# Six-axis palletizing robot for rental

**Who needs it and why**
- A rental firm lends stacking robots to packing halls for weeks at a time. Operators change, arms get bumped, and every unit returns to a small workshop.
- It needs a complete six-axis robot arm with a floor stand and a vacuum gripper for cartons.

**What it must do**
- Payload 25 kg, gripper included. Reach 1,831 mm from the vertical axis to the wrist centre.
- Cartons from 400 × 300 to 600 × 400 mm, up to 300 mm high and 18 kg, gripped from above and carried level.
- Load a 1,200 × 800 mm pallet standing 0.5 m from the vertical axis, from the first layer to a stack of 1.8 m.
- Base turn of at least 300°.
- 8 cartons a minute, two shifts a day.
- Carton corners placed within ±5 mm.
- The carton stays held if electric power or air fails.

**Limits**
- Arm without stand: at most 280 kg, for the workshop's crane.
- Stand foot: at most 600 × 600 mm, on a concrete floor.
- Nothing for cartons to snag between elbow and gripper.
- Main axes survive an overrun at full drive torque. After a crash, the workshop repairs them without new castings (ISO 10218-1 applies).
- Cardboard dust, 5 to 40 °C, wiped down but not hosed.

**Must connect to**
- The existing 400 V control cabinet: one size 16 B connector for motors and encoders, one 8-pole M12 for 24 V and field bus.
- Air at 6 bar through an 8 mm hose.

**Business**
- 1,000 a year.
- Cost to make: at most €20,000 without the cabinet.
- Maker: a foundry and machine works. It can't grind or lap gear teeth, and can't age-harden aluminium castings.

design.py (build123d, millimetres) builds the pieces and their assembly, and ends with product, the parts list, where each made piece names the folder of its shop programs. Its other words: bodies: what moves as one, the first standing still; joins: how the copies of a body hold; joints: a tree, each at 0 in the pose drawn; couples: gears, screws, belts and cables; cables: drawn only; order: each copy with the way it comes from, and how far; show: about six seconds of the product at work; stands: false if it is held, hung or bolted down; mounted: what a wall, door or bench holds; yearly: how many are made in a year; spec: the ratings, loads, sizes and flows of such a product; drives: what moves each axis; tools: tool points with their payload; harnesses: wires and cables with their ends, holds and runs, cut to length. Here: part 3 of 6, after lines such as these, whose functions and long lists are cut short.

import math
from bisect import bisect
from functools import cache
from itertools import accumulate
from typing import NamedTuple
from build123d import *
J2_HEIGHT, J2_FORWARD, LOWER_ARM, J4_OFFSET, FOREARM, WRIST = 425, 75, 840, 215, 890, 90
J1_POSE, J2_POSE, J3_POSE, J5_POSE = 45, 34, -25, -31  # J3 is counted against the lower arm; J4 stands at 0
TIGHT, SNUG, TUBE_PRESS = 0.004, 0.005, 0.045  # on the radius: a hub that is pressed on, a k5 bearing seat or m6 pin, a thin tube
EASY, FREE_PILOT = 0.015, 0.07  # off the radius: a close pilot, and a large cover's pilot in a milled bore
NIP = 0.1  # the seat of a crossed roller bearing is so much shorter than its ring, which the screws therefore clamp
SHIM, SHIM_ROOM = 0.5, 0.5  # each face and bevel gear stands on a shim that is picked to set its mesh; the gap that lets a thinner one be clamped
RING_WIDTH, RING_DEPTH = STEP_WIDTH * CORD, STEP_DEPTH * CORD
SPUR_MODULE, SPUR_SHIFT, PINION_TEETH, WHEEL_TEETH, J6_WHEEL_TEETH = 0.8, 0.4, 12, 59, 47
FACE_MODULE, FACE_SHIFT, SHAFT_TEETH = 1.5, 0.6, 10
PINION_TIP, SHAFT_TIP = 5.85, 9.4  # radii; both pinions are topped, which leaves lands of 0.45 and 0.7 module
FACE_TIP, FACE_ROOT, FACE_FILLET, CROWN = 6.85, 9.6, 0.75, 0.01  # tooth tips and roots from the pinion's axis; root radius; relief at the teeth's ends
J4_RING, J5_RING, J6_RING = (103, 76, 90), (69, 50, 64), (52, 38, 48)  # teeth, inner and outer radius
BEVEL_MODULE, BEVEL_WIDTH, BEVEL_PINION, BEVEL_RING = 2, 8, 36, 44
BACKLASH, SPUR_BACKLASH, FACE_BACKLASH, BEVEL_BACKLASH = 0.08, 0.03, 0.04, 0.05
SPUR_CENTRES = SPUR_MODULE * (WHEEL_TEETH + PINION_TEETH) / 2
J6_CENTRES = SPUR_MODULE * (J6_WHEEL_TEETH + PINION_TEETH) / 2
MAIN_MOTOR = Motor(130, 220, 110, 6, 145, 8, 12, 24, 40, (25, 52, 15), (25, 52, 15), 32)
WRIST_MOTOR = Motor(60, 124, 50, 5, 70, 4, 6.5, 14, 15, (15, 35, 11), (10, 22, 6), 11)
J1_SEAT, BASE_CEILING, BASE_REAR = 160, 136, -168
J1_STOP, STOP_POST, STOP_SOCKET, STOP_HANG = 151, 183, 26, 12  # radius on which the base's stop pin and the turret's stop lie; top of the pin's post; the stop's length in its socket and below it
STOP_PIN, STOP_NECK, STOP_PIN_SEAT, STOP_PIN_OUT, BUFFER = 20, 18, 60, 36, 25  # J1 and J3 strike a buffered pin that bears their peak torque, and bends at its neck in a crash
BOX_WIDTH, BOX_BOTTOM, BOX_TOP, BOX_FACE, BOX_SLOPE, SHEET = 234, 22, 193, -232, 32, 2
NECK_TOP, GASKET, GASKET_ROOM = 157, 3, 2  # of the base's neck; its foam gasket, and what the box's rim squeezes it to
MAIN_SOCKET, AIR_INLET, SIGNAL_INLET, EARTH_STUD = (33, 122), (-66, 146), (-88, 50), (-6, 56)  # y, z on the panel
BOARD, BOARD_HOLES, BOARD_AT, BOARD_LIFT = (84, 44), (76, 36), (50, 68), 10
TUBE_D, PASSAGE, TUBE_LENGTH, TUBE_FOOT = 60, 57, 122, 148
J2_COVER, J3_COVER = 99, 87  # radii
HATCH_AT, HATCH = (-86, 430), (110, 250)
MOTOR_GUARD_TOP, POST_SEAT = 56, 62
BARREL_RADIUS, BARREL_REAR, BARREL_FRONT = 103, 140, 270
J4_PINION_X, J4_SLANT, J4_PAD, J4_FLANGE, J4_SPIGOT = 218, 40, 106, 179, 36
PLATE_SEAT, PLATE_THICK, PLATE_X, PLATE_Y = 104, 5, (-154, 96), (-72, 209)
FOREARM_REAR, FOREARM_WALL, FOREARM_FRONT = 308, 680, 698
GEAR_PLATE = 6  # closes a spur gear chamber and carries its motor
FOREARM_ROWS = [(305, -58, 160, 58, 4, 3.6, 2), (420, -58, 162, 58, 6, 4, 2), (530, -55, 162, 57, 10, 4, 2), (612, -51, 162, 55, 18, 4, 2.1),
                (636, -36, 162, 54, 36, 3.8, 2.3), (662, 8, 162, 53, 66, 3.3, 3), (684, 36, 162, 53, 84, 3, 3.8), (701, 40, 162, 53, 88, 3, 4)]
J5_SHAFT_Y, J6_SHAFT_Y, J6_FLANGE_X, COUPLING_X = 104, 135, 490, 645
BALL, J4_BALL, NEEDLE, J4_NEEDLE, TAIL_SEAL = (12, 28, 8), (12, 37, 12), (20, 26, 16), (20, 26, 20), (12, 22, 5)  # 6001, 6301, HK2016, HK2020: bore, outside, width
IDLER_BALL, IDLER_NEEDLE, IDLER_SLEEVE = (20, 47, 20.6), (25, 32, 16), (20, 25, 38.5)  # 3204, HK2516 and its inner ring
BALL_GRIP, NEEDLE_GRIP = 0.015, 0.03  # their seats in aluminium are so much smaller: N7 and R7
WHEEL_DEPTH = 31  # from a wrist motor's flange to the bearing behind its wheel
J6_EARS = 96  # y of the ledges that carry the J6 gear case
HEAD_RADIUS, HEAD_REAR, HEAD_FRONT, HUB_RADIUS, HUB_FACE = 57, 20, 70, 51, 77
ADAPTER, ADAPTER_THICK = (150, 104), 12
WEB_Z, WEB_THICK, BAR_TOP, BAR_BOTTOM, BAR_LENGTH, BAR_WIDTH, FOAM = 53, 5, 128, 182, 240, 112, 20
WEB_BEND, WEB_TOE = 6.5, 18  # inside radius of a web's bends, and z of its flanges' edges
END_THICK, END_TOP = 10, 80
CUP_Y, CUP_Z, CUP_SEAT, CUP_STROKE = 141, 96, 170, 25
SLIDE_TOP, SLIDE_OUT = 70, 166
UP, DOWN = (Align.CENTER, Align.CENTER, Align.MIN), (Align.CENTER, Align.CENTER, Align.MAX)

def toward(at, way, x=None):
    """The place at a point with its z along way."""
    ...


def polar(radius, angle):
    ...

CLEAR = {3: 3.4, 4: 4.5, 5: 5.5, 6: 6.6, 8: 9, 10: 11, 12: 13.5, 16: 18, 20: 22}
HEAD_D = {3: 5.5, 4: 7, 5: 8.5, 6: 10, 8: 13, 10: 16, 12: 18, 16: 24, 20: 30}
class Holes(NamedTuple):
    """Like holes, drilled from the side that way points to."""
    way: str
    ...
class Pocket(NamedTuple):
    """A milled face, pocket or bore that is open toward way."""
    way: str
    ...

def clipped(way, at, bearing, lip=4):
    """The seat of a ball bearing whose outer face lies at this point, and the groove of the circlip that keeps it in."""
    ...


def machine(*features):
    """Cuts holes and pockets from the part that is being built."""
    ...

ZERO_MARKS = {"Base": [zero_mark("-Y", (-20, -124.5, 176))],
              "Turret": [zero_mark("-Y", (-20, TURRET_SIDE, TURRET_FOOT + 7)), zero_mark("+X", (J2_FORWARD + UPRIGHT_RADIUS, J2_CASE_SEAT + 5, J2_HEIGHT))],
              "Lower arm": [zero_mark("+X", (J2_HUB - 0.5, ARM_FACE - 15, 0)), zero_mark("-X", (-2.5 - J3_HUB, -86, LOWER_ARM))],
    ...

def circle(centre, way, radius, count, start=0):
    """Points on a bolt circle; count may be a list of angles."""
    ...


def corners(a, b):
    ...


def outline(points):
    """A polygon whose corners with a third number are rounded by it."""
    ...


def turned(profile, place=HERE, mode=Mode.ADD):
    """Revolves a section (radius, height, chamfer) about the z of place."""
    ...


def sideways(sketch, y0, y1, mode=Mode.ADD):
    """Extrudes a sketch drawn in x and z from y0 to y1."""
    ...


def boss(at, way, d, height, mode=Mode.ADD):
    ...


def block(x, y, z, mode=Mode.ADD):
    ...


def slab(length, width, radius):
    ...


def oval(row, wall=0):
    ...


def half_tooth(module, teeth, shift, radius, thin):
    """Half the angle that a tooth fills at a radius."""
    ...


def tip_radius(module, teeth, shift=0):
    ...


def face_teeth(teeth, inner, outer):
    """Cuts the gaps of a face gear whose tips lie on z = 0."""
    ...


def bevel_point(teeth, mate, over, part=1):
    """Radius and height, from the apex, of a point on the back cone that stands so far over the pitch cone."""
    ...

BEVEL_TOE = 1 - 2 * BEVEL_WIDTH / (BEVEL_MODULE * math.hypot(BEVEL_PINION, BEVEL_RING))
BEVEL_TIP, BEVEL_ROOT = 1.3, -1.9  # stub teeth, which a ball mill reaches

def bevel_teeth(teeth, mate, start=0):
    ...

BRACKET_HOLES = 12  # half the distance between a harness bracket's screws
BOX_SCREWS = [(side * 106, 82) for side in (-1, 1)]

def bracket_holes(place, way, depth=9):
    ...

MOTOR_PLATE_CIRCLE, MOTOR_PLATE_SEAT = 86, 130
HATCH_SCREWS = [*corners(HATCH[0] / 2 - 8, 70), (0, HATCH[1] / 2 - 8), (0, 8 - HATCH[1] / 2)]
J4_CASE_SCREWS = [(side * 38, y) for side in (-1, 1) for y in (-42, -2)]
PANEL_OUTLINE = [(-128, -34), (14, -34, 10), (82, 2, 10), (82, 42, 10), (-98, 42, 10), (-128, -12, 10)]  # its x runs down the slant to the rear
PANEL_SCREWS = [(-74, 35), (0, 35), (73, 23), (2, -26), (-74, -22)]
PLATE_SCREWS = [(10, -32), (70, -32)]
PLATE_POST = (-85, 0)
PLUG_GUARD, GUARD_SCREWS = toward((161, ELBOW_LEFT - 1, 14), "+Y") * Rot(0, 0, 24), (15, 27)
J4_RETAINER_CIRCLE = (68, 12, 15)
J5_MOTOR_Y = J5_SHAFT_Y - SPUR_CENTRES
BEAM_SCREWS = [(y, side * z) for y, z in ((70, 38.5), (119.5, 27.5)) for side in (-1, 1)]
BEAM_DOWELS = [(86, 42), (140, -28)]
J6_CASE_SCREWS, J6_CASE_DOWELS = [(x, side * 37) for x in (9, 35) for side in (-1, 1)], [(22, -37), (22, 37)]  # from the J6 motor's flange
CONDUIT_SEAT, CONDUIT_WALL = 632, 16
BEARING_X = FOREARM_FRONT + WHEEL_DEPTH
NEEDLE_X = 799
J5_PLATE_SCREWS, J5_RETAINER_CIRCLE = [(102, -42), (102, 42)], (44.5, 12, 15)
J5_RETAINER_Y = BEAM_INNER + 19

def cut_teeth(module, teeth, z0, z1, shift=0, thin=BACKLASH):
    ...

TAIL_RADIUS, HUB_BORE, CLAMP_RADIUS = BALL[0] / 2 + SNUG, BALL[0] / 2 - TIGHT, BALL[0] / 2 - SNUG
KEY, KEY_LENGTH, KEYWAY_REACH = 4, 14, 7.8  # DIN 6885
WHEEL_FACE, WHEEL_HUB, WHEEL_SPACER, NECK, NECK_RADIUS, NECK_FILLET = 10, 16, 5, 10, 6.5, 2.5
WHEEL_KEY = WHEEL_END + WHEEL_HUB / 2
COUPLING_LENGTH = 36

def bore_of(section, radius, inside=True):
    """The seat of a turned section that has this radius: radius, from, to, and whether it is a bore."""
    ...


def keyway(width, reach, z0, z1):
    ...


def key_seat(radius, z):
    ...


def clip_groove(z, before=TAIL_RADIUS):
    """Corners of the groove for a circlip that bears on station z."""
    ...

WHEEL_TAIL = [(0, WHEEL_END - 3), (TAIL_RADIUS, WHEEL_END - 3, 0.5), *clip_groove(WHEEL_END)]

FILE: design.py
J6_TAIL_END = COUPLING_X + 0.5 - BEARING_X


class PinionShaft(NamedTuple):
    tail: list
    key: float
    ball: tuple
    needle: tuple
    needle_at: float
    teeth: tuple

    def track(self):
        return self.needle[0] / 2 - 0.004  # h5

    def blank(self):
        shoulder, body, neck, root = self.ball[2], self.needle[0] / 2 - 0.4, self.teeth[0] - NECK, NECK_RADIUS
        return [*self.tail, (TAIL_RADIUS, shoulder), (body, shoulder, 1), (body, self.needle_at - 1), (self.track(), self.needle_at - 1, 0.3), (self.track(), neck),
                (root, neck, -NECK_FILLET), (root, self.teeth[0], -NECK_FILLET), (SHAFT_TIP, self.teeth[0]), (SHAFT_TIP, self.teeth[1], 0.4), (0, self.teeth[1])]

    def hobbed(self):
        return self.teeth[0] - NECK_FILLET, self.teeth[1]

    def journals(self):
        return [bore_of(self.blank(), radius, False) for radius in sorted({self.tail[1][0], TAIL_RADIUS, self.track()})]

    def seat(self):
        return key_seat(BALL[0] / 2, self.key)


def over_ring(axis, ring):
    """Stations of the teeth that reach across a face gear whose axis lies at this station."""
    return axis - ring[2] - 0.5, axis - ring[1] + 0.5


J4_SHAFT = PinionShaft(WHEEL_TAIL, WHEEL_KEY, J4_BALL, J4_NEEDLE, 26, over_ring(J4_FLANGE - WHEEL_DEPTH, J4_RING))
J5_SHAFT = PinionShaft(WHEEL_TAIL, WHEEL_KEY, BALL, NEEDLE, NEEDLE_X - BEARING_X, over_ring(FOREARM - BEARING_X, J5_RING))
J6_SHAFT = PinionShaft([(0, J6_TAIL_END), (CLAMP_RADIUS, J6_TAIL_END, 1), *clip_groove(0, CLAMP_RADIUS)], J6_TAIL_END + 9.5, BALL, NEEDLE, NEEDLE_X - BEARING_X, over_ring(FOREARM - BEARING_X, J6_RING))


def make_pinion_shaft(s):
    with BuildPart() as shaft:
        turned(s.blank())
        cut_teeth(FACE_MODULE, SHAFT_TEETH, *s.hobbed(), FACE_SHIFT, FACE_BACKLASH)
        machine(s.seat())
    return shaft.part


def make_j4_pinion_shaft():
    return make_pinion_shaft(J4_SHAFT)


def make_j5_pinion_shaft():
    return make_pinion_shaft(J5_SHAFT)


def make_j6_pinion_shaft():
    return make_pinion_shaft(J6_SHAFT)


DRIVE_END = COUPLING_X - 0.5 - J6_FLANGE_X - WHEEL_DEPTH
DRIVE_SPAN = 23  # between its two ball bearings
DRIVE_SHAFT = [*WHEEL_TAIL, (TAIL_RADIUS, BALL[2]), (8, BALL[2]), (8, DRIVE_SPAN), (TAIL_RADIUS, DRIVE_SPAN), (TAIL_RADIUS, DRIVE_SPAN + BALL[2]), (CLAMP_RADIUS, DRIVE_SPAN + BALL[2]), (CLAMP_RADIUS, DRIVE_END, 1), (0, DRIVE_END)]
DRIVE_SHAFT_CUTS = [key_seat(BALL[0] / 2, z) for z in (WHEEL_KEY, DRIVE_END - 9.5)]


def make_j6_drive_shaft():
    return round_piece(DRIVE_SHAFT, DRIVE_SHAFT_CUTS)


COUPLING = [(BALL[0] / 2, 0, 0.5), (14, 0, 0.5), (14, COUPLING_LENGTH, 0.5), (BALL[0] / 2, COUPLING_LENGTH, 0.5)]
COUPLING_SLIT = Pocket("-X", (0.75, -14, COUPLING_LENGTH / 2), (20, COUPLING_LENGTH + 10, 1), 1.5)
COUPLING_SCREWS = Holes("-X", [(-4, -10, COUPLING_LENGTH * (k + 0.5) / 4) for k in range(4)], CLEAR[4], 3.25, seat=(7.5, 10))  # two draw the slit shut on each shaft
COUPLING_TAPS = Holes("-X", [(COUPLING_SLIT.at[0], y, z) for _, y, z in COUPLING_SCREWS.at], 4, 11, "tapped through")


def make_j6_coupling():
    with BuildPart() as sleeve:
        turned(COUPLING)
        keyway(KEY, KEYWAY_REACH, 0, COUPLING_LENGTH)
        machine(COUPLING_SCREWS, COUPLING_TAPS, COUPLING_SLIT)
    return sleeve.part


def make_key():
    with BuildPart() as key:
        extrude(slab(KEY, KEY_LENGTH, KEY / 2 - 0.05), KEY)
    return key.part


def shim(bore, outside):
    return pierced(Circle(outside / 2), SHIM, (bore + 0.3, [(0, 0)]))

def make_ring_gear_shim():
    return shim(80, 86)


def make_j5_shim():
    return shim(50, 58)


def make_idler_shim():
    return shim(IDLER_BALL[0], 2 * IDLER_HUB)


J4_RING_TIPS, J4_RING_SEAT_X, J4_SPINDLE_END = J4_PINION_X + FACE_TIP, BARREL_FRONT - 16 - SHIM, 250 + SHIM_ROOM
J4_RING_BLANK = [(r, J4_RING_TIPS - x, *c) for r, x, *c in [(J4_RING[1], J4_RING_TIPS), (J4_RING[2], J4_RING_TIPS), (J4_RING[2], 235, 0.5), (47, 241), (47, J4_RING_SEAT_X, 0.5), (40, J4_RING_SEAT_X, 0.3), (40, 250),
                                                            (PASSAGE / 2, 250), (PASSAGE / 2, 244), (TUBE_D / 2, 244), (TUBE_D / 2, 234, 0.5), (44, 234), (J4_RING[1], 228.5)]]
J4_RING_SCREWS = Holes("+Z", circle((0, 0, J4_RING_TIPS - 234), "+Z", 35, 12, -J4_SLANT), CLEAR[5], 16)


def make_j4_ring_gear():
    with BuildPart() as ring:
        turned(J4_RING_BLANK)
        face_teeth(*J4_RING)
        machine(J4_RING_SCREWS)
    return ring.part


J5_RING_TIPS, J5_RING_BACK, J5_SPINDLE_END = J5_SHAFT_Y + FACE_TIP, 119.5, 107
J5_RING_CIRCLE, IDLER_HUB = (20.5, 10), 13
J5_RING_BLANK = [(r, J5_RING_TIPS - y, *c) for r, y, *c in [(25, J5_RETAINER_Y + SHIM, 0.3), (29, J5_RETAINER_Y + SHIM, 0.3), (29, J5_RING_TIPS), (J5_RING[2], J5_RING_TIPS, 0.5), (J5_RING[2], J5_RING_BACK, 3),
                                                            (IDLER_HUB + 0.5, J5_RING_BACK, 0.5), (IDLER_HUB + 0.5, J5_SPINDLE_END + SHIM_ROOM), (25, J5_SPINDLE_END + SHIM_ROOM)]]
J5_RING_SCREWS = Holes("-Z", circle((0, 0, J5_RING_TIPS - J5_RING_BACK + 5), "+Z", *J5_RING_CIRCLE), CLEAR[5], 7, seat=(9.5, 5))
J5_RING_CUTS = [J5_RING_SCREWS, Pocket("+Z", (0, 0, -1), 2 * J5_RING[1], 1, island=60), Pocket("+Z", (0, 0, -3), 2 * J5_RING[1], 2, island=90)]


def make_j5_ring_gear():
    with BuildPart() as ring:
        turned(J5_RING_BLANK)
        machine(*J5_RING_CUTS)
        face_teeth(*J5_RING)
    return ring.part


# The idler is a stack that one screw clamps on the bevel shaft's shoulder: shim, ball bearing, the needles' inner ring, shim, face gear, washer.
# The face gear slides onto an involute spline, set with retaining compound, and is centred by a pilot behind it; two jacking threads lift it off.
IDLER_BALL_Y, IDLER_END = 52, 125
IDLER_SLEEVE_Y = IDLER_BALL_Y + IDLER_BALL[2]
J6_RING_TIPS, J6_RING_SEAT = J6_SHAFT_Y - FACE_TIP, IDLER_SLEEVE_Y + IDLER_SLEEVE[2] + SHIM
SPLINE_TEETH, SPLINE_TIP, SPLINE_PILOT, SPLINE_NECK, SPLINE_SPAN = 23, 9.9, 8.5, 8.15, (SHIM_ROOM - IDLER_END, -117)
J6_RING_BLANK = [(r, y - J6_RING_TIPS, *c) for r, y, *c in [(J6_RING[1], J6_RING_TIPS), (J6_RING[2], J6_RING_TIPS, 0.5), (J6_RING[2], J5_RING_BACK + 1, 0.5), (IDLER_HUB, J5_RING_BACK + 1, 0.7), (IDLER_HUB, J6_RING_SEAT, 0.3),
                                                            (SPLINE_PILOT, J6_RING_SEAT, 0.3), (SPLINE_PILOT, IDLER_END, 0.3), (J6_RING[1], IDLER_END)]]
JACKING_THREADS = Holes("+Z", circle((0, 0, IDLER_END - J6_RING_TIPS), "+Z", 30, 2), 5, IDLER_END - J5_RING_BACK - 1, "tapped through")
SPLINE_SECTION = [polar(radius, 360 * k / SPLINE_TEETH + side * math.degrees(half_tooth(SPUR_MODULE, SPLINE_TEETH, 0, radius, 0)))
                  for k in range(SPLINE_TEETH) for side in (-1, 1) for radius in (8.3, 8.9, 9.5, 10.1)[::-side]]


def make_j6_face_gear():
    with BuildPart() as gear:
        turned(J6_RING_BLANK)
        face_teeth(*J6_RING)
        extrude(outline(SPLINE_SECTION), J6_RING_SEAT - J6_RING_TIPS, mode=Mode.SUBTRACT)
        machine(JACKING_THREADS)
    return gear.part


def bevel_rim(teeth, mate):
    return [bevel_point(teeth, mate, *p) for p in ((-2.5, BEVEL_TOE), (BEVEL_TIP, BEVEL_TOE), (BEVEL_TIP,), (-3,))]


IDLER_JOURNAL, IDLER_PILOT, IDLER_SHOULDER = IDLER_BALL[0] / 2 - SNUG, SPLINE_PILOT - SNUG, SHIM - IDLER_BALL_Y  # h5, so that the shims can be changed
BEVEL_SHAFT = [(0, bevel_rim(BEVEL_PINION, BEVEL_RING)[0][1]), *bevel_rim(BEVEL_PINION, BEVEL_RING), (IDLER_HUB, -48.5), (IDLER_HUB, IDLER_SHOULDER), (IDLER_JOURNAL, IDLER_SHOULDER),
               (IDLER_JOURNAL, 0.3 - J6_RING_SEAT), (IDLER_PILOT, 0.3 - J6_RING_SEAT), (IDLER_PILOT, SPLINE_SPAN[1] + 2), (SPLINE_NECK, SPLINE_SPAN[1] + 2), (SPLINE_NECK, SPLINE_SPAN[1]),
               (SPLINE_TIP, SPLINE_SPAN[1]), (SPLINE_TIP, SPLINE_SPAN[0], 0.4), (0, SPLINE_SPAN[0])]
BEVEL_SHAFT_CUTS = [Holes("-Z", [(0, 0, SPLINE_SPAN[0])], 8, 22, "tapped")]


def make_j6_bevel_shaft():
    with BuildPart() as shaft:
        turned(BEVEL_SHAFT)
        bevel_teeth(BEVEL_PINION, BEVEL_RING)
        cut_teeth(SPUR_MODULE, SPLINE_TEETH, *SPLINE_SPAN, 0, SPUR_BACKLASH)
        machine(*BEVEL_SHAFT_CUTS)
    return shaft.part


BEVEL_WHEEL = [(TUBE_D / 2, bevel_rim(BEVEL_RING, BEVEL_PINION)[0][1], 0.5), *bevel_rim(BEVEL_RING, BEVEL_PINION), (42, SHIM - 62, 0.3), (40, SHIM - 62, 0.3), (40, -58), (PASSAGE / 2, -58), (PASSAGE / 2, -42), (TUBE_D / 2, -42)]
BEVEL_WHEEL_CUTS = [Holes("-Z", circle((0, 0, -58), "+Z", 35, 6, 30), 5, 10, "tapped")]


def make_j6_bevel_ring():
    with BuildPart() as ring:
        turned(BEVEL_WHEEL)
        bevel_teeth(BEVEL_RING, BEVEL_PINION, 180 / BEVEL_RING)
        machine(*BEVEL_WHEEL_CUTS)
    return ring.part


# ================================================================ spindles, retainers and gear cases
def round_piece(profile, cuts=()):
    with BuildPart() as piece:
        turned(profile)
        if cuts:
            machine(*cuts)
    return piece.part


def tube_section(length):
    return [(PASSAGE / 2, 0, 0.4), (TUBE_D / 2 + TUBE_PRESS, 0, 0.6), (TUBE_D / 2 + TUBE_PRESS, length, 0.6), (PASSAGE / 2, length, 0.4)]


def make_cable_tube():
    return round_piece(tube_section(TUBE_LENGTH))


J6_SLEEVE_LENGTH = 22


def make_j6_sleeve():
    return round_piece(tube_section(J6_SLEEVE_LENGTH))


PLATE_BORE, PLATE_PILOT = MAIN_MOTOR.spigot / 2, MOTOR_PLATE_SEAT / 2 - EASY
MOTOR_PLATE = [(PLATE_BORE, -RING_DEPTH, 0.5), (PLATE_BORE + RING_WIDTH, -RING_DEPTH), (PLATE_BORE + RING_WIDTH, 0), (100, 0, 1), (100, -15, 0.5), (PLATE_PILOT, -15), (PLATE_PILOT, -24, 1), (PLATE_BORE, -24)]
MOTOR_PLATE_SCREWS = Holes("+Z", circle((0, 0, 0), "+Z", MOTOR_PLATE_CIRCLE, 8, 22.5), CLEAR[6], 15)
J2_GREASE_OUTLET = Holes("-Y", [(10, -98, -7.5)], 6, 10, "tapped")  # on the flat at the top
MOTOR_PLATE_CUTS = [MOTOR_PLATE_SCREWS, Holes("+Z", circle((0, 0, 0), "+Z", MAIN_MOTOR.circle / 2, 4), 8, 15, "tapped through"),
                    Pocket("-Y", (0, -98, -7.5), (58, 26, 6.1), 2), J2_GREASE_OUTLET, Holes("-Y", J2_GREASE_OUTLET.at, 5, 45)]


def make_j2_motor_plate():
    return round_piece(MOTOR_PLATE, MOTOR_PLATE_CUTS)


J4_SPINDLE = [(PASSAGE / 2, J4_SPINDLE_END, 0.5), (40, J4_SPINDLE_END, 0.5), (40, BARREL_FRONT), (45, BARREL_FRONT, 1), (45, 294), (59, 294, 1), (59, FOREARM_REAR, 0.5), (36 - EASY, FOREARM_REAR), (36 - EASY, FOREARM_REAR + 3.5, 0.5), (PASSAGE / 2, FOREARM_REAR + 3.5, 1)]
J4_SPINDLE_SCREWS = Holes("-Z", circle((0, 0, 300), "+Z", 51, 12, 15), CLEAR[6], 8, seat=(10.5, 6))
J4_SPINDLE_CUTS = [J4_SPINDLE_SCREWS, Holes("-Z", circle((0, 0, J4_SPINDLE_END), "+Z", 35, 12), 5, 11, "tapped")]


def make_j4_spindle():
    return round_piece(J4_SPINDLE, J4_SPINDLE_CUTS + ZERO_MARKS["J4 spindle"])


J4_RETAINER = [(52, 0, 0.5), (74.5, 0, 0.5), (74.5, 12.5, 1), (62, 12.5), (62, 22, 1), (55, 22, 0.8), (55, 10), (52, 10)]
J4_RETAINER_TAPS = Holes("+Z", circle((0, 0, 12.5), "+Z", *J4_RETAINER_CIRCLE), 6, 12.5, "tapped through")


def make_j4_retainer():
    return round_piece(J4_RETAINER, [J4_RETAINER_TAPS, *ZERO_MARKS["J4 retainer"]])


J4_REAR_COVER = [(40, 6, 0.5), (BARREL_RADIUS, 6, 1), (BARREL_RADIUS, 0), (92 - FREE_PILOT, 0), (92 - FREE_PILOT, -10, 0.5), (88, -10), (88, -8), (36, -8), (36, -2), (40, -2)]
J4_REAR_SCREWS = Holes("+Z", circle((0, 0, 6), "+Z", 97.5, 6), CLEAR[4], 6)
J4_REAR_BRACKET = Pos(-22, 72, 6) * Rot(0, 0, -90)
J4_GREASE_PORTS = Holes("+Z", circle((0, 0, 6), "+Z", 76, [145, 270]), 8, 14, "tapped through")
J4_REAR_CUTS = [J4_REAR_SCREWS, bracket_holes(J4_REAR_BRACKET, "+Z"), J4_GREASE_PORTS]


def make_j4_rear_cover():
    return round_piece(J4_REAR_COVER, J4_REAR_CUTS)


IDLER_SEAT, IDLER_NEEDLE_SEAT = IDLER_BALL[1] / 2 - SNUG, IDLER_NEEDLE[1] / 2 - 0.01  # radii, M6 and N6
SPINDLE_NOSE, NOSE_RADIUS, IDLER_CAP_CIRCLE = IDLER_BALL_Y + 4, 34, (29, 6)
J5_SPINDLE = [(IDLER_SEAT, SPINDLE_NOSE + NIP, 0.5), (NOSE_RADIUS, SPINDLE_NOSE + NIP, 0.5), (NOSE_RADIUS, 71), (39.5 - EASY, 71, 0.5), (39.5 - EASY, HUB_FACE), (HUB_RADIUS, HUB_FACE), (HUB_RADIUS, 84, 0.5),
              (27.5, 84), (27.5, 91, 0.5), (25, 91), (25, J5_SPINDLE_END, 0.3), (IDLER_NEEDLE_SEAT, J5_SPINDLE_END, 0.5), (IDLER_NEEDLE_SEAT, J5_SPINDLE_END - IDLER_NEEDLE[2]),
              (14.5, J5_SPINDLE_END - IDLER_NEEDLE[2]), (14.5, 86), (20.5, 80), (20.5, IDLER_SLEEVE_Y), (IDLER_SEAT, IDLER_SLEEVE_Y)]
J5_SPINDLE_SCREWS = Holes("+Z", circle((0, 0, 80), "+Z", 45, 12, 15), CLEAR[4], 3, seat=(7.5, 4))
J5_SPINDLE_CUTS = [J5_SPINDLE_SCREWS, Holes("+Z", circle((0, 0, J5_SPINDLE_END), "+Z", *J5_RING_CIRCLE, J5_POSE), 5, 10, "tapped"), Holes("-Z", circle((0, 0, SPINDLE_NOSE + NIP), "+Z", *IDLER_CAP_CIRCLE), 4, 10, "tapped")]


def make_j5_spindle():
    return round_piece(J5_SPINDLE, J5_SPINDLE_CUTS)


IDLER_CAP = [(21, IDLER_BALL_Y - 3, 0.5), (NOSE_RADIUS, IDLER_BALL_Y - 3, 0.3), (NOSE_RADIUS, SPINDLE_NOSE, 0.3), (IDLER_BALL[1] / 2 + 0.2, SPINDLE_NOSE, 0.3), (IDLER_BALL[1] / 2 + 0.2, IDLER_BALL_Y), (21, IDLER_BALL_Y)]
IDLER_CAP_SCREWS = Holes("-Z", circle((0, 0, SPINDLE_NOSE - 3), "+Z", *IDLER_CAP_CIRCLE), CLEAR[4], 3, seat=(7.5, 4))


def make_idler_cap():  # clamps the outer ring of the bearing that locates the idler
    return round_piece(IDLER_CAP, [IDLER_CAP_SCREWS])


J5_RETAINER = [(35, 0, 0.3), (52.5, 0, 0.3), (52.5, 3.5), (48.5, 6.5), (35, 6.5, 0.5)]  # half as thick as the bearing is wide
J5_RETAINER_SCREWS = Holes("+Z", circle((0, 0, 2.5), "+Z", *J5_RETAINER_CIRCLE), CLEAR[4], 2.5, seat=(7.5, 4))
J5_RETAINER_CUTS = [J5_RETAINER_SCREWS, Pocket("+Z", (56.8, 0, -0.5), (16, 26, 3.1), 7)]  # notched for the pinion


def make_j5_retainer():
    return round_piece(J5_RETAINER, J5_RETAINER_CUTS)


FLANGE_CIRCLE, FLANGE_DOWEL = 35.5, polar(35.5, 14)  # a hollow flange to no standard: 6 x M6 on a circle of 71, spigot 85
TOOL_FLANGE = [(PASSAGE / 2, 58 + SHIM_ROOM, 0.5), (40, 58 + SHIM_ROOM, 0.5), (40, HEAD_FRONT), (42.5, HEAD_FRONT, 0.5), (42.5, WRIST, 0.5), (PASSAGE / 2, WRIST, 0.5)]
FLANGE_SCREWS = Holes("+Z", circle((0, 0, 80), "+Z", 35, 6, 30), CLEAR[5], 22, seat=(9, 10))
TOOL_FLANGE_CUTS = [FLANGE_SCREWS, Holes("+Z", circle((0, 0, WRIST), "+Z", FLANGE_CIRCLE, 6), 6, 12, "tapped"), Holes("+Z", [(*FLANGE_DOWEL, WRIST)], 4, 6, "reamed")]


def make_tool_flange():
    return round_piece(TOOL_FLANGE, TOOL_FLANGE_CUTS + ZERO_MARKS["Tool flange"])


J6_RETAINER = [(45.5, 0), (HEAD_RADIUS, 0, 0.3), (HEAD_RADIUS, 12, 0.8), (47.5, 12, 0.5), (47.5, 7), (45.5, 7)]
J6_RETAINER_SCREWS = Holes("+Z", circle((0, 0, 6), "+Z", 52.5, 12, 15), CLEAR[3], 6, seat=(6, 6))


def make_j6_retainer():
    return round_piece(J6_RETAINER, [J6_RETAINER_SCREWS, *ZERO_MARKS["J6 retainer"]])


CONDUIT, BUSH_SHANK = 42.5, PASSAGE / 2 - 0.05
# A rib inside takes a groove of the corrugated conduit; the barb on the thin tail springs out behind the forearm's wall
CONDUIT_BUSH = [(21.5, 8, 2), (32, 8, 1), (32, 0), (BUSH_SHANK, 0), (BUSH_SHANK, -CONDUIT_WALL - 0.3), (BUSH_SHANK + 0.55, -CONDUIT_WALL - 0.3), (BUSH_SHANK + 0.55, -17),
                (BUSH_SHANK - 0.5, -21), (26, -21), (26, -8), (20, -4), (20, -2.5), (21.5, -1)]


def make_conduit_bush():
    return round_piece(CONDUIT_BUSH)


COLLAR_STEP, COLLAR_DEPTH, COLLAR_PLAY, CONDUIT_PILOT = 61, 3, 0.2, 14  # the gripper's adapter keeps the ring's collar on the tool flange, free to turn
CONDUIT_RING = [(21.5, COLLAR_DEPTH - COLLAR_PLAY, 1), (COLLAR_STEP / 2 - COLLAR_PLAY, COLLAR_DEPTH - COLLAR_PLAY, 0.3), (COLLAR_STEP / 2 - COLLAR_PLAY, 0), (PASSAGE / 2 - COLLAR_PLAY, 0),
                (PASSAGE / 2 - COLLAR_PLAY, -CONDUIT_PILOT, 0.6), (23.5, -CONDUIT_PILOT), (20, -8), (20, -6.5), (21.5, -6.5)]


def make_conduit_ring():  # its rib takes the conduit's last groove
    return round_piece(CONDUIT_RING)


def stop_section(d, height, screw):
    floor, seat = height - screw - 1, HEAD_D[screw] / 2 + 0.5
    return [(CLEAR[screw] / 2, 0), (d / 2, 0, 0.5), (d / 2, height, 1.5), (seat, height), (seat, floor), (CLEAR[screw] / 2, floor)]


J1_STOP_BLOCK, J2_STOP_BLOCK = stop_section(24 - 2 * EASY, STOP_HANG + STOP_SOCKET, 10), stop_section(48, 26, 20)
STOP_SHANK = STOP_PIN / 2 + 0.02  # radius, s6, which stays tight in the warm aluminium of the elbow
STOP_PIN_SECTION = [(0, -STOP_PIN_SEAT), (STOP_SHANK, -STOP_PIN_SEAT, 1), (STOP_SHANK, -1), (STOP_NECK / 2, -1, -1), (STOP_NECK / 2, 9, -1), (STOP_SHANK, 9), (STOP_SHANK, STOP_PIN_OUT, 1), (0, STOP_PIN_OUT)]


def make_j1_stop():
    return round_piece(J1_STOP_BLOCK)


def make_j2_stop():
    return round_piece(J2_STOP_BLOCK)


def make_stop_pin():
    return round_piece(STOP_PIN_SECTION)


def sleeve_section(d, bore, length):
    return [(bore / 2, 0), (d / 2, 0), (d / 2, length), (bore / 2, length)]


PLATE_SPACER, BOX_SPACER = sleeve_section(14, 8, PLATE_SEAT - POST_SEAT), sleeve_section(14, 10, BASE_REAR - BOX_FACE - SHEET)


def make_plate_spacer():
    return round_piece(PLATE_SPACER)


def make_box_spacer():
    return round_piece(BOX_SPACER)


LID = 1.5  # gear cases have their wheel on the z axis, their motor toward +x, and z = 0 at the motor's flange


def motor_taps(at, depth, kind="tapped through"):
    return Holes("+Z", circle(at, "+Z", WRIST_MOTOR.circle / 2, 4, 45), 4, depth, kind)


def gear_case_cuts(top, centres, teeth, ball):
    chamber = math.ceil(2 * tip_radius(SPUR_MODULE, teeth, -SPUR_SHIFT) + 1.4)
    return [Pocket("+Z", (14, 0, -top), (104, 112, 11), 1), Pocket("+Z", (0, 0, 4 - WHEEL_DEPTH), chamber, WHEEL_DEPTH - 4 - top),
            Pocket("+Z", (centres, 0, 2 - WHEEL_DEPTH), 16, WHEEL_DEPTH - 2 - top), *clipped("+Z", (0, 0, -WHEEL_DEPTH), ball)]


J4_CASE_FOOT, J4_CASE_NOSE, J4_CASE_DOWELS = J4_FLANGE - J4_PAD, 7, [(22, -38), (22, 38)]
J4_CASE_SECTION = [(x, side * y) for side in (1, -1) for x, y in [(58.5, 32), (49, 45), (-5, 45), (-28.5, 16)][::side]]
J4_CASE_BOLTS = [(-y, x) for x, y in J4_CASE_SCREWS]
J4_BALL_FLOOR, J4_NEEDLE_FLOOR = -WHEEL_DEPTH - J4_BALL[2], -WHEEL_DEPTH - J4_SHAFT.needle_at
J4_CASE_CUTS = [*gear_case_cuts(GEAR_PLATE, SPUR_CENTRES, WHEEL_TEETH, J4_BALL), Pocket("+Z", (0, 0, J4_BALL_FLOOR - 1), 31, 1), Holes("+Z", [(0, 0, J4_BALL_FLOOR - 1)], 22, J4_CASE_FOOT + J4_CASE_NOSE + J4_BALL_FLOOR - 1),
                Holes("+Z", [(*at, -GEAR_PLATE) for at in J4_CASE_DOWELS], 6, 9, "reamed"), Holes("+Z", [(*at, -GEAR_PLATE) for at in J4_CASE_BOLTS], CLEAR[5], J4_CASE_FOOT / 2),
                Pocket("-Z", (0, 0, -J4_CASE_FOOT), 150, J4_CASE_NOSE, island=J4_SPIGOT - 2 * EASY), Holes("-Z", [(*at, -J4_CASE_FOOT) for at in J4_CASE_BOLTS], CLEAR[5], J4_CASE_FOOT / 2),
                Pocket("-Z", (0, 0, J4_NEEDLE_FLOOR), J4_NEEDLE[1] - NEEDLE_GRIP, J4_CASE_FOOT + J4_CASE_NOSE + J4_NEEDLE_FLOOR, fit=True)]


def j4_case_blank():
    with BuildPart() as blank:
        extrude(Pos(0, 0, 1 - GEAR_PLATE) * outline(J4_CASE_SECTION), GEAR_PLATE - 1 - J4_CASE_FOOT - J4_CASE_NOSE)
    return blank.part


def make_j4_gear_case():
    with BuildPart() as case:
        add(j4_case_blank())
        machine(*J4_CASE_CUTS)
    return case.part


def motor_seat_cuts(motor, dowels):
    return [Pocket("+Z", (*motor, -0.5), WRIST_MOTOR.spigot, GEAR_PLATE + 0.5, fit=True), motor_taps((*motor, GEAR_PLATE), GEAR_PLATE), Holes("+Z", [(*at, GEAR_PLATE) for at in dowels], 6, GEAR_PLATE + 0.5, "reamed")]


J4_PLATE_CUTS = motor_seat_cuts((SPUR_CENTRES, 0), J4_CASE_DOWELS)


def j4_plate_blank():
    return pierced(outline([(*at, 2) for at in J4_CASE_SECTION]), GEAR_PLATE, (CLEAR[5], J4_CASE_BOLTS), (WRIST_MOTOR.spigot - 4, [(SPUR_CENTRES, 0)]))


def make_j4_motor_plate():
    with BuildPart() as plate:
        add(j4_plate_blank())
        machine(*J4_PLATE_CUTS)
    return plate.part


J5_PLATE_BOLTS = Holes("-Z", [(*at, 4) for at in J5_PLATE_SCREWS], CLEAR[4], GEAR_PLATE - 4, seat=(7.5, 4))
J5_PLATE_CUTS = [*motor_seat_cuts((J5_MOTOR_Y, 0), BEAM_DOWELS), Pocket("+Z", (J6_SHAFT_Y, 0, GEAR_PLATE - TAIL_SEAL[2]), TAIL_SEAL[1], TAIL_SEAL[2], fit=True), J5_PLATE_BOLTS]


def j5_plate_blank():
    """Its x and y are the forearm's y and z."""
    rim = [Edge.make_three_point_arc(*(Plane.YZ.to_local_coords(half @ ((k + part) / 8)) for part in (0, 0.5, 1))) for half in oval((0, *FOREARM_ROWS[-1][1:])) for k in range(8)]
    return pierced(Face(Wire(rim)), GEAR_PLATE, (CLEAR[8], BEAM_SCREWS), (WRIST_MOTOR.spigot - 4, [(J5_MOTOR_Y, 0)]), (16, [(J6_SHAFT_Y, 0)]))


def make_j5_motor_plate():
    with BuildPart() as plate:
        add(j5_plate_blank())
        machine(*J5_PLATE_CUTS)
    return plate.part


J6_SEATS = (*BALL[:2], DRIVE_SPAN + BALL[2])  # one bore takes both bearings
J6_CASE_DEPTH, J6_EAR_THICK = WHEEL_DEPTH + J6_SEATS[2] + 8, 12
J6_EAR_TOP = J6_SHAFT_Y - J6_EARS - J6_EAR_THICK
J6_LID = [(54, 30), (-4, 30), (-23, 12)]
J6_CASE_SECTION = [(x, side * y) for side in (1, -1) for x, y in [J6_LID[0], (J6_EAR_TOP + J6_EAR_THICK, 30), (J6_EAR_TOP + J6_EAR_THICK, 42), (J6_EAR_TOP, 42), (J6_EAR_TOP, 30), *J6_LID[1:]][::side]]
J6_CASE_BOLTS = Holes("-X", [(J6_EAR_TOP, y, -z) for z, y in J6_CASE_SCREWS], CLEAR[5], J6_EAR_THICK)
J6_CASE_PORTS = [Holes(way, [(3, side * 30, -20)], 6, 12, "tapped through") for way, side in (("+Y", 1), ("-Y", -1))]  # grease in and out
J6_CASE_CUTS = [*gear_case_cuts(LID, J6_CENTRES, J6_WHEEL_TEETH, J6_SEATS), Pocket("+Z", (J6_CENTRES, 0, -6), WRIST_MOTOR.spigot, 6 - LID, fit=True), motor_taps((J6_CENTRES, 0, -LID), 10, "tapped"),
                Holes("+Z", [(0, 0, -WHEEL_DEPTH - J6_SEATS[2])], 19, 8), Pocket("+Z", (0, 0, -WHEEL_DEPTH - J6_SEATS[2] - 0.5), 24.5, 0.5),
                Pocket("-Z", (0, 0, DRIVE_SPAN - J6_CASE_DEPTH), 128, DRIVE_SPAN, island=40),
                Pocket("-Z", (0, 0, TAIL_SEAL[2] - J6_CASE_DEPTH), TAIL_SEAL[1], TAIL_SEAL[2], fit=True),
                J6_CASE_BOLTS, Holes("-X", [(J6_EAR_TOP, y, -z) for z, y in J6_CASE_DOWELS], 6, J6_EAR_THICK + 0.5, "reamed"), *J6_CASE_PORTS]


def j6_case_blank():
    with BuildPart() as blank:
        extrude(Pos(0, 0, -J6_CASE_DEPTH) * outline(J6_CASE_SECTION), J6_CASE_DEPTH + 1 - LID)
    return blank.part


def make_j6_gear_case():
    with BuildPart() as case:
        add(j6_case_blank())
        machine(*J6_CASE_CUTS)
    return case.part


def make_gear_case_lid():
    shape = outline([(x, side * y, 2) for side in (1, -1) for x, y in J6_LID[::side]])
    return pierced(shape, LID, (WRIST_MOTOR.spigot + 0.4, [(J6_CENTRES, 0)]), (CLEAR[4], motor_taps((J6_CENTRES, 0, 0), 0).at))


# ================================================================ sheet metal
def bent(path, thick, radius):
    """Section of a bent sheet: one face follows path, and the metal lies to its left."""
    ways = [(Vector(b) - Vector(a)).normalized() for a, b in zip(path, path[1:])]
    near, far = [], []
    for k, point in enumerate(path):
        a, b = ways[max(k - 1, 0)], ways[min(k, len(ways) - 1)]
        other = Vector(point) + Vector(-a.Y - b.Y, a.X + b.X) * (thick / (1 + a.dot(b)))
        radii = [(radius + thick,), (radius,)][::1 if a.cross(b).Z > 0 else -1] if 0 < k < len(ways) else [(), ()]
        near.append((*point, *radii[0]))
        far.append((other.X, other.Y, *radii[1]))
    return outline(near + far[::-1])


def pierced(shape, thick, *holes):
    """A flat piece; holes are (diameter, points)."""
    with BuildPart() as plate:
        with BuildSketch():
            add(shape)
            for d, points in holes:
                with Locations(*points):
                    Circle(d / 2, mode=Mode.SUBTRACT)
        extrude(amount=thick)
    return plate.part


def make_harness_bracket():  # a foot and a bridge for cable ties
    with BuildPart() as bracket:
        extrude(Plane.YZ * bent([(-7, 0), (12, 0), (12, 45)], SHEET, SHEET), 19, both=True)
        sideways(Pos(0, 29) * slab(22, 16, 2), 9, 13, Mode.SUBTRACT)
        for side in (-1, 1):
            boss((side * BRACKET_HOLES, 0, 0), "+Z", CLEAR[5], SHEET, Mode.SUBTRACT)
    return bracket.part


GROMMET_HOLE, ARM_COVER_THICK = 56, 3


def hub_cover(radius):
    """One of two halves, which close round the harness and its slit grommet."""
    half = split(Circle(radius) - Circle(GROMMET_HOLE / 2), Plane.YZ.offset(0.15))
    return pierced(half, ARM_COVER_THICK, (CLEAR[5], [polar(radius - 8, 60 * k) for k in (-1, 0, 1)]))


def make_j2_hub_cover():
    return hub_cover(J2_COVER)


def make_j3_hub_cover():
    return hub_cover(J3_COVER)


def make_arm_hatch():
    return pierced(slab(*HATCH, 45), ARM_COVER_THICK, (CLEAR[5], HATCH_SCREWS))


BOX_NUTS = [(side * 104, z) for side in (-1, 1) for z in (34, 101, 180)]
OPTION_SCREWS = [(82, 155), (-2, 167), (-40, 167)]  # blank the threads for optional connectors


def make_connector_box():
    """A pan whose four corner seams and bend reliefs are welded shut."""
    depth, half, seam, relief = BASE_REAR - BOX_FACE - GASKET_ROOM, BOX_WIDTH / 2, 0.2, 2 * SHEET + 0.5
    roof = [(BOX_TOP - math.tan(math.radians(BOX_SLOPE)) * height, height) for height in (0, 7, depth, depth + 0.4)]  # the flap runs on, so that all of its slanted edge bears on the gasket
    with BuildPart() as sides:
        sideways(bent([(-half, depth), (-half, 0), (half, 0), (half, depth)], SHEET, SHEET), BOX_BOTTOM, BOX_TOP)
        extrude(Plane.YZ * outline([(BOX_BOTTOM + relief, 0), (BOX_TOP - 8, 0), (BOX_TOP - 8, relief), (roof[1][0], relief), *roof[1:3], (BOX_BOTTOM, depth), (BOX_BOTTOM, relief), (BOX_BOTTOM + relief, relief)]),
                half, both=True, mode=Mode.INTERSECT)
    with BuildPart() as box:
        extrude(Plane.YZ * bent([(BOX_BOTTOM, depth), (BOX_BOTTOM, 0), roof[0], roof[3]], SHEET, SHEET), half - SHEET - seam, both=True)
        for side in (-1, 1):
            block((side * (half - relief), side * half), (BOX_BOTTOM, BOX_TOP), (0, relief), Mode.SUBTRACT)
            with Locations(Pos(side * half, BOX_TOP) * Rot(BOX_SLOPE, 0, 0)):
                Box(2 * relief, 10, 8, align=UP, mode=Mode.SUBTRACT)
        add(sides.part)
        extrude(Pos(0, 106) * slab(192, 132, 6), SHEET, mode=Mode.SUBTRACT)
        machine(Holes("-Z", [(*at, 0) for at in BOX_NUTS], 5.4, SHEET), Holes("-Z", [(*at, 0) for at in BOX_SCREWS], CLEAR[8], SHEET), Holes("-Z", [(*SIGNAL_INLET, 0)], 26, SHEET))
    return box.part


GASKET_OUTLINE, GASKET_WINDOW = ([(half, low, r), (half, high, r), (-half, high, r), (-half, low, r)]
                                 for half, low, high, r in ((BOX_WIDTH / 2 + 1, BOX_BOTTOM - 0.5, NECK_TOP + 0.5, 2), (95, BOX_BOTTOM + 5, NECK_TOP - 5, 4)))
GASKET_HOLES = 14, BOX_SCREWS


def make_box_gasket():
    return pierced(outline(GASKET_OUTLINE) - outline(GASKET_WINDOW), GASKET, GASKET_HOLES)


SOCKET_HOLES = corners(51.5, 16)  # of a size 16 B bulkhead housing
SOCKET_SCREWS = [(MAIN_SOCKET[0] + y, MAIN_SOCKET[1] + z) for y, z in SOCKET_HOLES]
BOARD_POSTS = [(BOARD_AT[0] + y, BOARD_AT[1] + z) for y, z in corners(BOARD_HOLES[0] / 2, BOARD_HOLES[1] / 2)]


def make_connector_panel():
    shape = Pos(0, (BOX_TOP + BOX_BOTTOM) / 2) * slab(BOX_WIDTH, BOX_TOP - BOX_BOTTOM, 3) - Pos(*MAIN_SOCKET) * slab(86, 36, 2)  # cut-out of a size 16 B bulkhead housing
    return pierced(shape, SHEET, (CLEAR[4], BOX_NUTS), (CLEAR[8], BOX_SCREWS), (5.4, SOCKET_SCREWS + OPTION_SCREWS), (CLEAR[3], BOARD_POSTS), (16.5, [AIR_INLET, SIGNAL_INLET]), (CLEAR[6], [EARTH_STUD]))


ELBOW_PORTS = [(-62, 8), (-7, 10), (-35, 3)]  # air; field bus with 24 V; a spare air port
PANEL_TAB, TAB_HEIGHT = (-128, -78), 41  # a slotted flange for a cable tie


def make_elbow_panel():
    edge, middle, width = PANEL_OUTLINE[0][1], sum(PANEL_TAB) / 2, PANEL_TAB[1] - PANEL_TAB[0]
    with BuildPart() as panel:
        add(pierced(outline(PANEL_OUTLINE), SHEET, (CLEAR[4], PANEL_SCREWS), (16.5, ELBOW_PORTS)))
        extrude(Plane.YZ.offset(middle) * bent([(edge - 3 * SHEET, TAB_HEIGHT), (edge - 3 * SHEET, 0), (edge, 0)], SHEET, SHEET), width / 2, both=True)
        sideways(Pos(middle, 21) * slab(width - 8, 8, 2), edge - 4 * SHEET, edge, Mode.SUBTRACT)
    return panel.part


VALVE_SCREWS = [(-133, y) for y in (120, 146, 169, 195)]
PLATE_BRACKET, COIL_MOUNT = Pos(0, -10), Pos(20, 148)
IO_SCREWS = [(x, 195) for x in (0, 37, 74)]

def make_accessory_plate():
    shape = Pos(sum(PLATE_X) / 2, sum(PLATE_Y) / 2) * slab(PLATE_X[1] - PLATE_X[0], PLATE_Y[1] - PLATE_Y[0], 2)
    return pierced(shape, PLATE_THICK, (CLEAR[6], [*PLATE_SCREWS, PLATE_POST]), (CLEAR[4], VALVE_SCREWS + IO_SCREWS), (CLEAR[5], [at[:2] for at in bracket_holes(PLATE_BRACKET, "+Z").at]))


def make_plug_guard():
    with BuildPart() as guard:
        sideways(bent([(-105, 50), (-105, 130), (0, 130), (0, 0), (34, 0)], 3, 3), -12.5, 12.5)
        machine(Holes("+Z", [(x, 0, 3) for x in GUARD_SCREWS], CLEAR[5], 3))
    return guard.part


def make_encoder_board():
    return pierced(Rectangle(*BOARD), 1.6, (3.2, corners(BOARD_HOLES[0] / 2, BOARD_HOLES[1] / 2)))


# ================================================================ gripper
WEB_TOP_SCREWS, WEB_FOOT_SCREWS = corners(58, 28), corners(101, 28)
ADAPTER_SCREWS = Holes("+X", circle((6, 0, 0), "+X", FLANGE_CIRCLE, 6), CLEAR[6], 6, seat=(10.5, 6))
ADAPTER_CUTS = [Pocket("-X", (0, 0, 0), 85 + 2 * EASY, 3, fit=True), Pocket("-X", (COLLAR_DEPTH, 0, 0), COLLAR_STEP, COLLAR_DEPTH), Holes("-X", [(0, *FLANGE_DOWEL)], 4, 5, "reamed"),
                Pocket("+X", (-1, 0, 0), PASSAGE, ADAPTER_THICK + 1, fit=True), ADAPTER_SCREWS,
                Holes("+X", [(ADAPTER_THICK, y, z) for y, z in WEB_TOP_SCREWS], 6, ADAPTER_THICK + 3, "tapped through")]


def make_gripper_adapter():
    with BuildPart() as adapter:
        block((-3, ADAPTER_THICK), (-ADAPTER[0] / 2, ADAPTER[0] / 2), (-ADAPTER[1] / 2, ADAPTER[1] / 2))
        machine(*ADAPTER_CUTS)
    return adapter.part


EJECTOR_SCREWS, TOOL_VALVE_SCREWS, WEB_SPACERS = [(34, -3), (34, -30)], [(62, -44), (96, -14)], [(52, 78), (52, -78)]
WEB_TAPS = Holes("-Z", [(x, y, -WEB_Z) for x, y in EJECTOR_SCREWS + TOOL_VALVE_SCREWS], 4, WEB_THICK, "tapped through")
WEB_BRACKET = Pos(41, -17, WEB_THICK - WEB_Z)
JUNCTION, JUNCTION_SIZE, JUNCTION_PORTS, JUNCTION_SCREWS = Pos(94, -92, WEB_THICK - WEB_Z), (32, 48, 20), (-16, 0, 16), [(-11, 8), (11, -8)]  # inside the web
JUNCTION_PLUG = (-JUNCTION_SIZE[0] / 2 - 3, -8, JUNCTION_SIZE[2] / 2)  # looks out of the open end between the webs
TUBE_TEES, TEE_REACH, TEE_AXIS = [Pos(55, 101, -WEB_Z) * Rot(0, 0, 225), Pos(103, 94, -WEB_Z)], 16, -5  # they share the valve's air between the two cylinders
TEE_TAPS = Holes("-Z", [tuple((place * Pos(8, 0)).position) for place in TUBE_TEES], 3, WEB_THICK, "tapped through")
WEB_MOUNTS = [Pos(x, y, -WEB_Z) * Rot(0, 0, turn) * Rot(180, 0, 0) for x, y, turn in ((78, 66, 62), (32, 64, 125), (108, 8, 105))]  # tie mounts; the hoses run along their x
WEB_CUTS = [WEB_TAPS, TEE_TAPS, WEB_TAPS._replace(at=[tuple((JUNCTION * Pos(*at, -WEB_THICK)).position) for at in JUNCTION_SCREWS]), bracket_holes(WEB_BRACKET * Pos(0, 0, -WEB_THICK), "-Z", WEB_THICK)._replace(kind="tapped through")]


def gripper_web_blank():
    half = [(24, 36), (27, 36, 2), (27, 42, 2), (0, 42), (0, 75), (26, 75), (56, 118), (140, 118), (140, 84), (113, 84, 2), (113, 78, 2), (116, 78)]  # with a relief beside each bend
    with BuildPart() as web:
        sideways(bent([(ADAPTER_THICK, -WEB_TOE), (ADAPTER_THICK, -WEB_Z), (BAR_TOP, -WEB_Z), (BAR_TOP, -WEB_TOE)], WEB_THICK, WEB_BEND), -120, 120)
        extrude(outline([*half, *[(x, -y, *r) for x, y, *r in half[::-1]]]), -60, mode=Mode.INTERSECT)
        machine(Holes("-X", [(ADAPTER_THICK, y, z) for y, z in WEB_TOP_SCREWS if z < 0], CLEAR[6], WEB_THICK), Holes("+X", [(BAR_TOP, y, z) for y, z in WEB_FOOT_SCREWS if z < 0], CLEAR[6], WEB_THICK),
                Holes("-Z", [(x, y, -WEB_Z) for x, y in WEB_SPACERS], CLEAR[6], WEB_THICK), Holes("-Z", [(79, -30, -WEB_Z)], 26, WEB_THICK))
    return web.part


def make_gripper_web():
    with BuildPart() as web:
        add(gripper_web_blank())
        machine(*WEB_CUTS)
    return web.part


WEB_GAP, WEB_SPACER_D = 2 * (WEB_Z - WEB_THICK), 12
WEB_SPACER_CUTS = [Holes("+Z", [(0, 0, WEB_GAP)], 6, 12, "tapped"), Holes("-Z", [(0, 0, 0)], 6, 12, "tapped")]


def make_web_spacer():
    return round_piece(sleeve_section(WEB_SPACER_D, 0, WEB_GAP), WEB_SPACER_CUTS)


BAR_SCREWS = [(x, side * 48) for x in (BAR_TOP + 8, BAR_BOTTOM - 8) for side in (-1, 1)]
BAR_SECTION = [(x, side * z) for side in (1, -1) for x, z in [(BAR_TOP, 54), (BAR_TOP + 2, 56), (143, 56), (144, 55), (145, 56), (164, 56), (168, 60), (BAR_BOTTOM, 60)][::side]]
BAR_CHAMBER = [(x, side * z) for side in (1, -1) for x, z in [(BAR_TOP + 8, 40), (BAR_TOP + 17, 49), (BAR_BOTTOM - 17, 49), (BAR_BOTTOM - 6, 38)][::side]]
SUCTION_HOLES = [(28 * i - 98, 28 * j) for i in range(8) for j in (-1, 0, 1)]
TEE_X, TEES, VACUUM_INLET = 151, (36, -17), 110  # places along the bar's side
TEE_HEIGHT = 22  # lets the cups' hoses rise past the valve without a kink
THROTTLE = 0.3  # the flow valve of a cell that no carton covers shuts down to this; all 24 then leak 16 l/min, and the cups keep their -0.6 bar
CUP_THROTTLE, SWITCH_PORT = 1.5, (BAR_TOP, 50, 8)  # a cup that misses the carton leaks 20 l/min
BAR_CUTS = [Holes("+X", [(BAR_BOTTOM, y, z) for y, z in SUCTION_HOLES], 5, 6, "tapped through"),
            Holes("-X", [(BAR_TOP, y, z) for y, z in WEB_FOOT_SCREWS], 6, 8, "tapped through"), Holes("-X", [(BAR_TOP, -10, 0), SWITCH_PORT], 10, 8, "tapped through"),
            *[Holes(way, [(TEE_X, -side * y, side * BAR_WIDTH / 2) for y in (*TEES, VACUUM_INLET)], 5, 7, "tapped through") for way, side in (("-Z", -1), ("+Z", 1))],
            *[Holes(way, [(x, side * BAR_LENGTH / 2, z) for x, z in BAR_SCREWS], 5, 13, "tapped") for way, side in (("-Y", -1), ("+Y", 1))]]


def make_vacuum_bar():
    with BuildPart() as bar:
        sideways(outline(BAR_SECTION), -BAR_LENGTH / 2, BAR_LENGTH / 2)
        sideways(outline(BAR_CHAMBER), -BAR_LENGTH / 2, BAR_LENGTH / 2, Mode.SUBTRACT)
        machine(*BAR_CUTS)
    return bar.part


END_PLATE = [(END_TOP, -26, 3), (END_TOP, 26, 3), (BAR_TOP - 6, 57, 6), (BAR_BOTTOM, 57, 2), (BAR_BOTTOM, -57, 2), (BAR_TOP - 6, -57, 6)]
CYLINDER_SCREWS, CYLINDER_PORTS, ROD_Z = [(x, 0) for x in (92, 126)], (96, 108), 12
END_PLATE_SCREWS = Holes("+Z", [(x, z, 5) for x, z in BAR_SCREWS], CLEAR[5], 5, seat=(9.5, 5))
END_PLATE_CUTS = [END_PLATE_SCREWS, Holes("+Z", [(*at, END_THICK) for at in CYLINDER_SCREWS], 5, END_THICK, "tapped through")]


def make_end_plate():
    with BuildPart() as plate:
        extrude(outline(END_PLATE), END_THICK)
        machine(*END_PLATE_CUTS)
    return plate.part


def make_foam_pad():
    return pierced(slab(BAR_LENGTH + 8, 118, 24), FOAM, (16, SUCTION_HOLES))


def make_cup_bracket():
    inner, wide = BAR_LENGTH / 2 + END_THICK + 1, CUP_Z + 14
    half = [(60, 24), (140, 24, 6), (156, wide, 4), (180, wide)]
    with BuildPart() as bracket:
        extrude(bent([(CUP_SEAT, inner), (CUP_SEAT, SLIDE_OUT), (SLIDE_TOP, SLIDE_OUT), (SLIDE_TOP, inner)], 4, 5), wide, both=True)
        sideways(outline([*half, *[(x, -z, *r) for x, z, *r in half[::-1]]]), 100, 200, Mode.INTERSECT)
        machine(Holes("+X", [(CUP_SEAT, CUP_Y, side * CUP_Z) for side in (-1, 1)], 10.5, 4), Holes("-X", [(SLIDE_TOP, CUP_Y, side * ROD_Z) for side in (-1, 1)], CLEAR[4], 4))
    return bracket.part


def make_cup_cylinder():
    with BuildPart() as body:
        extrude(toward((81, CUP_Y, 0), "+X") * slab(22, 46, 2), 57)
        for side in (-1, 1):
            turned([(0, 81), (4.03, 81), (4.03, 100), (8.03, 100), (8.03, 131), (0, 131)], toward((0, CUP_Y, side * ROD_Z), "+X"), Mode.SUBTRACT)
            for x in CYLINDER_PORTS:  # those of the far side stay plugged
                boss((x, CUP_Y, side * 23), "+Z" if side > 0 else "-Z", 9, 10)
        machine(Holes("+Y", [(x, CUP_Y + 6, z) for x, z in CYLINDER_SCREWS], CLEAR[5], 17, seat=(9, 5)))
    return body.part


def make_cup_cylinder_rods():
    with BuildPart() as rods:
        extrude(toward((SLIDE_TOP + 4, CUP_Y, 0), "+X") * slab(20, 44, 2), 7)
        for side in (-1, 1):
            turned([(0, 80), (4, 80), (4, 100 + CUP_STROKE), (8, 100 + CUP_STROKE), (8, 130), (0, 130)], toward((0, CUP_Y, side * ROD_Z), "+X"))
            boss((SLIDE_TOP + 4, CUP_Y, side * ROD_Z), "+X", 4, 10, Mode.SUBTRACT)
    return rods.part


def make_suction_cup():
    return round_piece([(3.88, 22), (11, 22), (13, 28), (38, 37), (39, 40), (27, 47), (37, 55), (35, 56), (23, 47), (34, 39), (10, 31), (3.88, 31)])


def make_cup_stem():
    with BuildPart() as stem:
        with BuildSketch():
            RegularPolygon(8.5, 6, major_radius=False)
        extrude(amount=22)
        turned([(0, -11), (5, -11), (5, 0), (4, 0), (4, 31), (5.2, 31), (4, 34), (0, 34)])  # ends in a barb
        Hole(CUP_THROTTLE / 2)
        boss((0, 0, 31), "-Z", 5, 42, Mode.SUBTRACT)
    return stem.part


def make_cup_fitting():
    with BuildPart() as fitting:
        with BuildSketch():
            RegularPolygon(7.5, 6, major_radius=False)
        extrude(amount=10)
        Cylinder(6.5, 18, align=UP)
        Cylinder(5, 8, align=UP, mode=Mode.SUBTRACT)
        boss((0, 0, 18), "-Z", 8, 9, Mode.SUBTRACT)
        Hole(2.5)
    return fitting.part


def push_in_ports(at, ways, reach=20, hose=8):
    for way in ways:
        turned([(0, 0), (6, 0), (7, reach - 12), (7, reach - 3), (5, reach - 3), (5, reach - 1.5), (6.5, reach - 1.5), (6.5, reach), (0, reach)], toward(at, way))
    for way in ways:
        turned([(0, 0), (2.5, 0), (2.5, reach - 10), (hose / 2, reach - 10), (hose / 2, reach), (0, reach)], toward(at, way), Mode.SUBTRACT)


def make_push_in(ways, stud=5, length=6, height=10):
    """A push-in elbow or tee for 8 mm hose on a threaded stud."""
    with BuildPart() as fitting:
        turned([(0, -length), (stud / 2, -length), (stud / 2, 0), (8, 0), (8, height + 8, 2), (0, height + 8)])
        push_in_ports((0, 0, height), ways)
        boss((0, 0, -length), "+Z", 0.6 * stud, length + height + 3, Mode.SUBTRACT)
    return fitting.part


def make_tube_tee():
    """A push-in union tee for 4 mm tube with a screw lug, lying on z = 0."""
    ports = [toward((0, 0, TEE_AXIS), way) for way in ("-X", "+Y", "-Y")]
    with BuildPart() as tee:
        extrude(slab(10, 10, 2), -10)
        extrude(Pos(6, 0) * slab(12, 8, 3.9), -4)
        for place in ports:
            turned([(0, 0), (4.5, 0), (4.5, TEE_REACH - 2.5, 0.5), (3, TEE_REACH - 2.5), (3, TEE_REACH - 1), (4.5, TEE_REACH - 1), (4.5, TEE_REACH), (0, TEE_REACH)], place)
        for place in ports:
            turned([(0, -2), (1.25, -2), (1.25, 5), (2, 5), (2, TEE_REACH), (0, TEE_REACH)], place, Mode.SUBTRACT)
        boss((8, 0, 0), "-Z", CLEAR[3], 4, Mode.SUBTRACT)
    return tee.part


def make_blanking_plug():
    return round_piece([(0, -10), (4, -10, 0.5), (4, 1), (2.5, 3), (2.5, 18), (5, 18), (5, 21), (0, 21)])


def make_flow_valve():  # drawn shut
    with BuildPart() as valve:
        with BuildSketch():
            RegularPolygon(4, 6, major_radius=False)
        extrude(amount=4)
        turned([(0, -6), (2.5, -6, 0.4), (2.5, 0), (0, 0)])
        turned([(0, -6), (THROTTLE / 2, -6), (THROTTLE / 2, -4), (1.5, -3), (1.5, 4), (0, 4)], mode=Mode.SUBTRACT)
    return valve.part
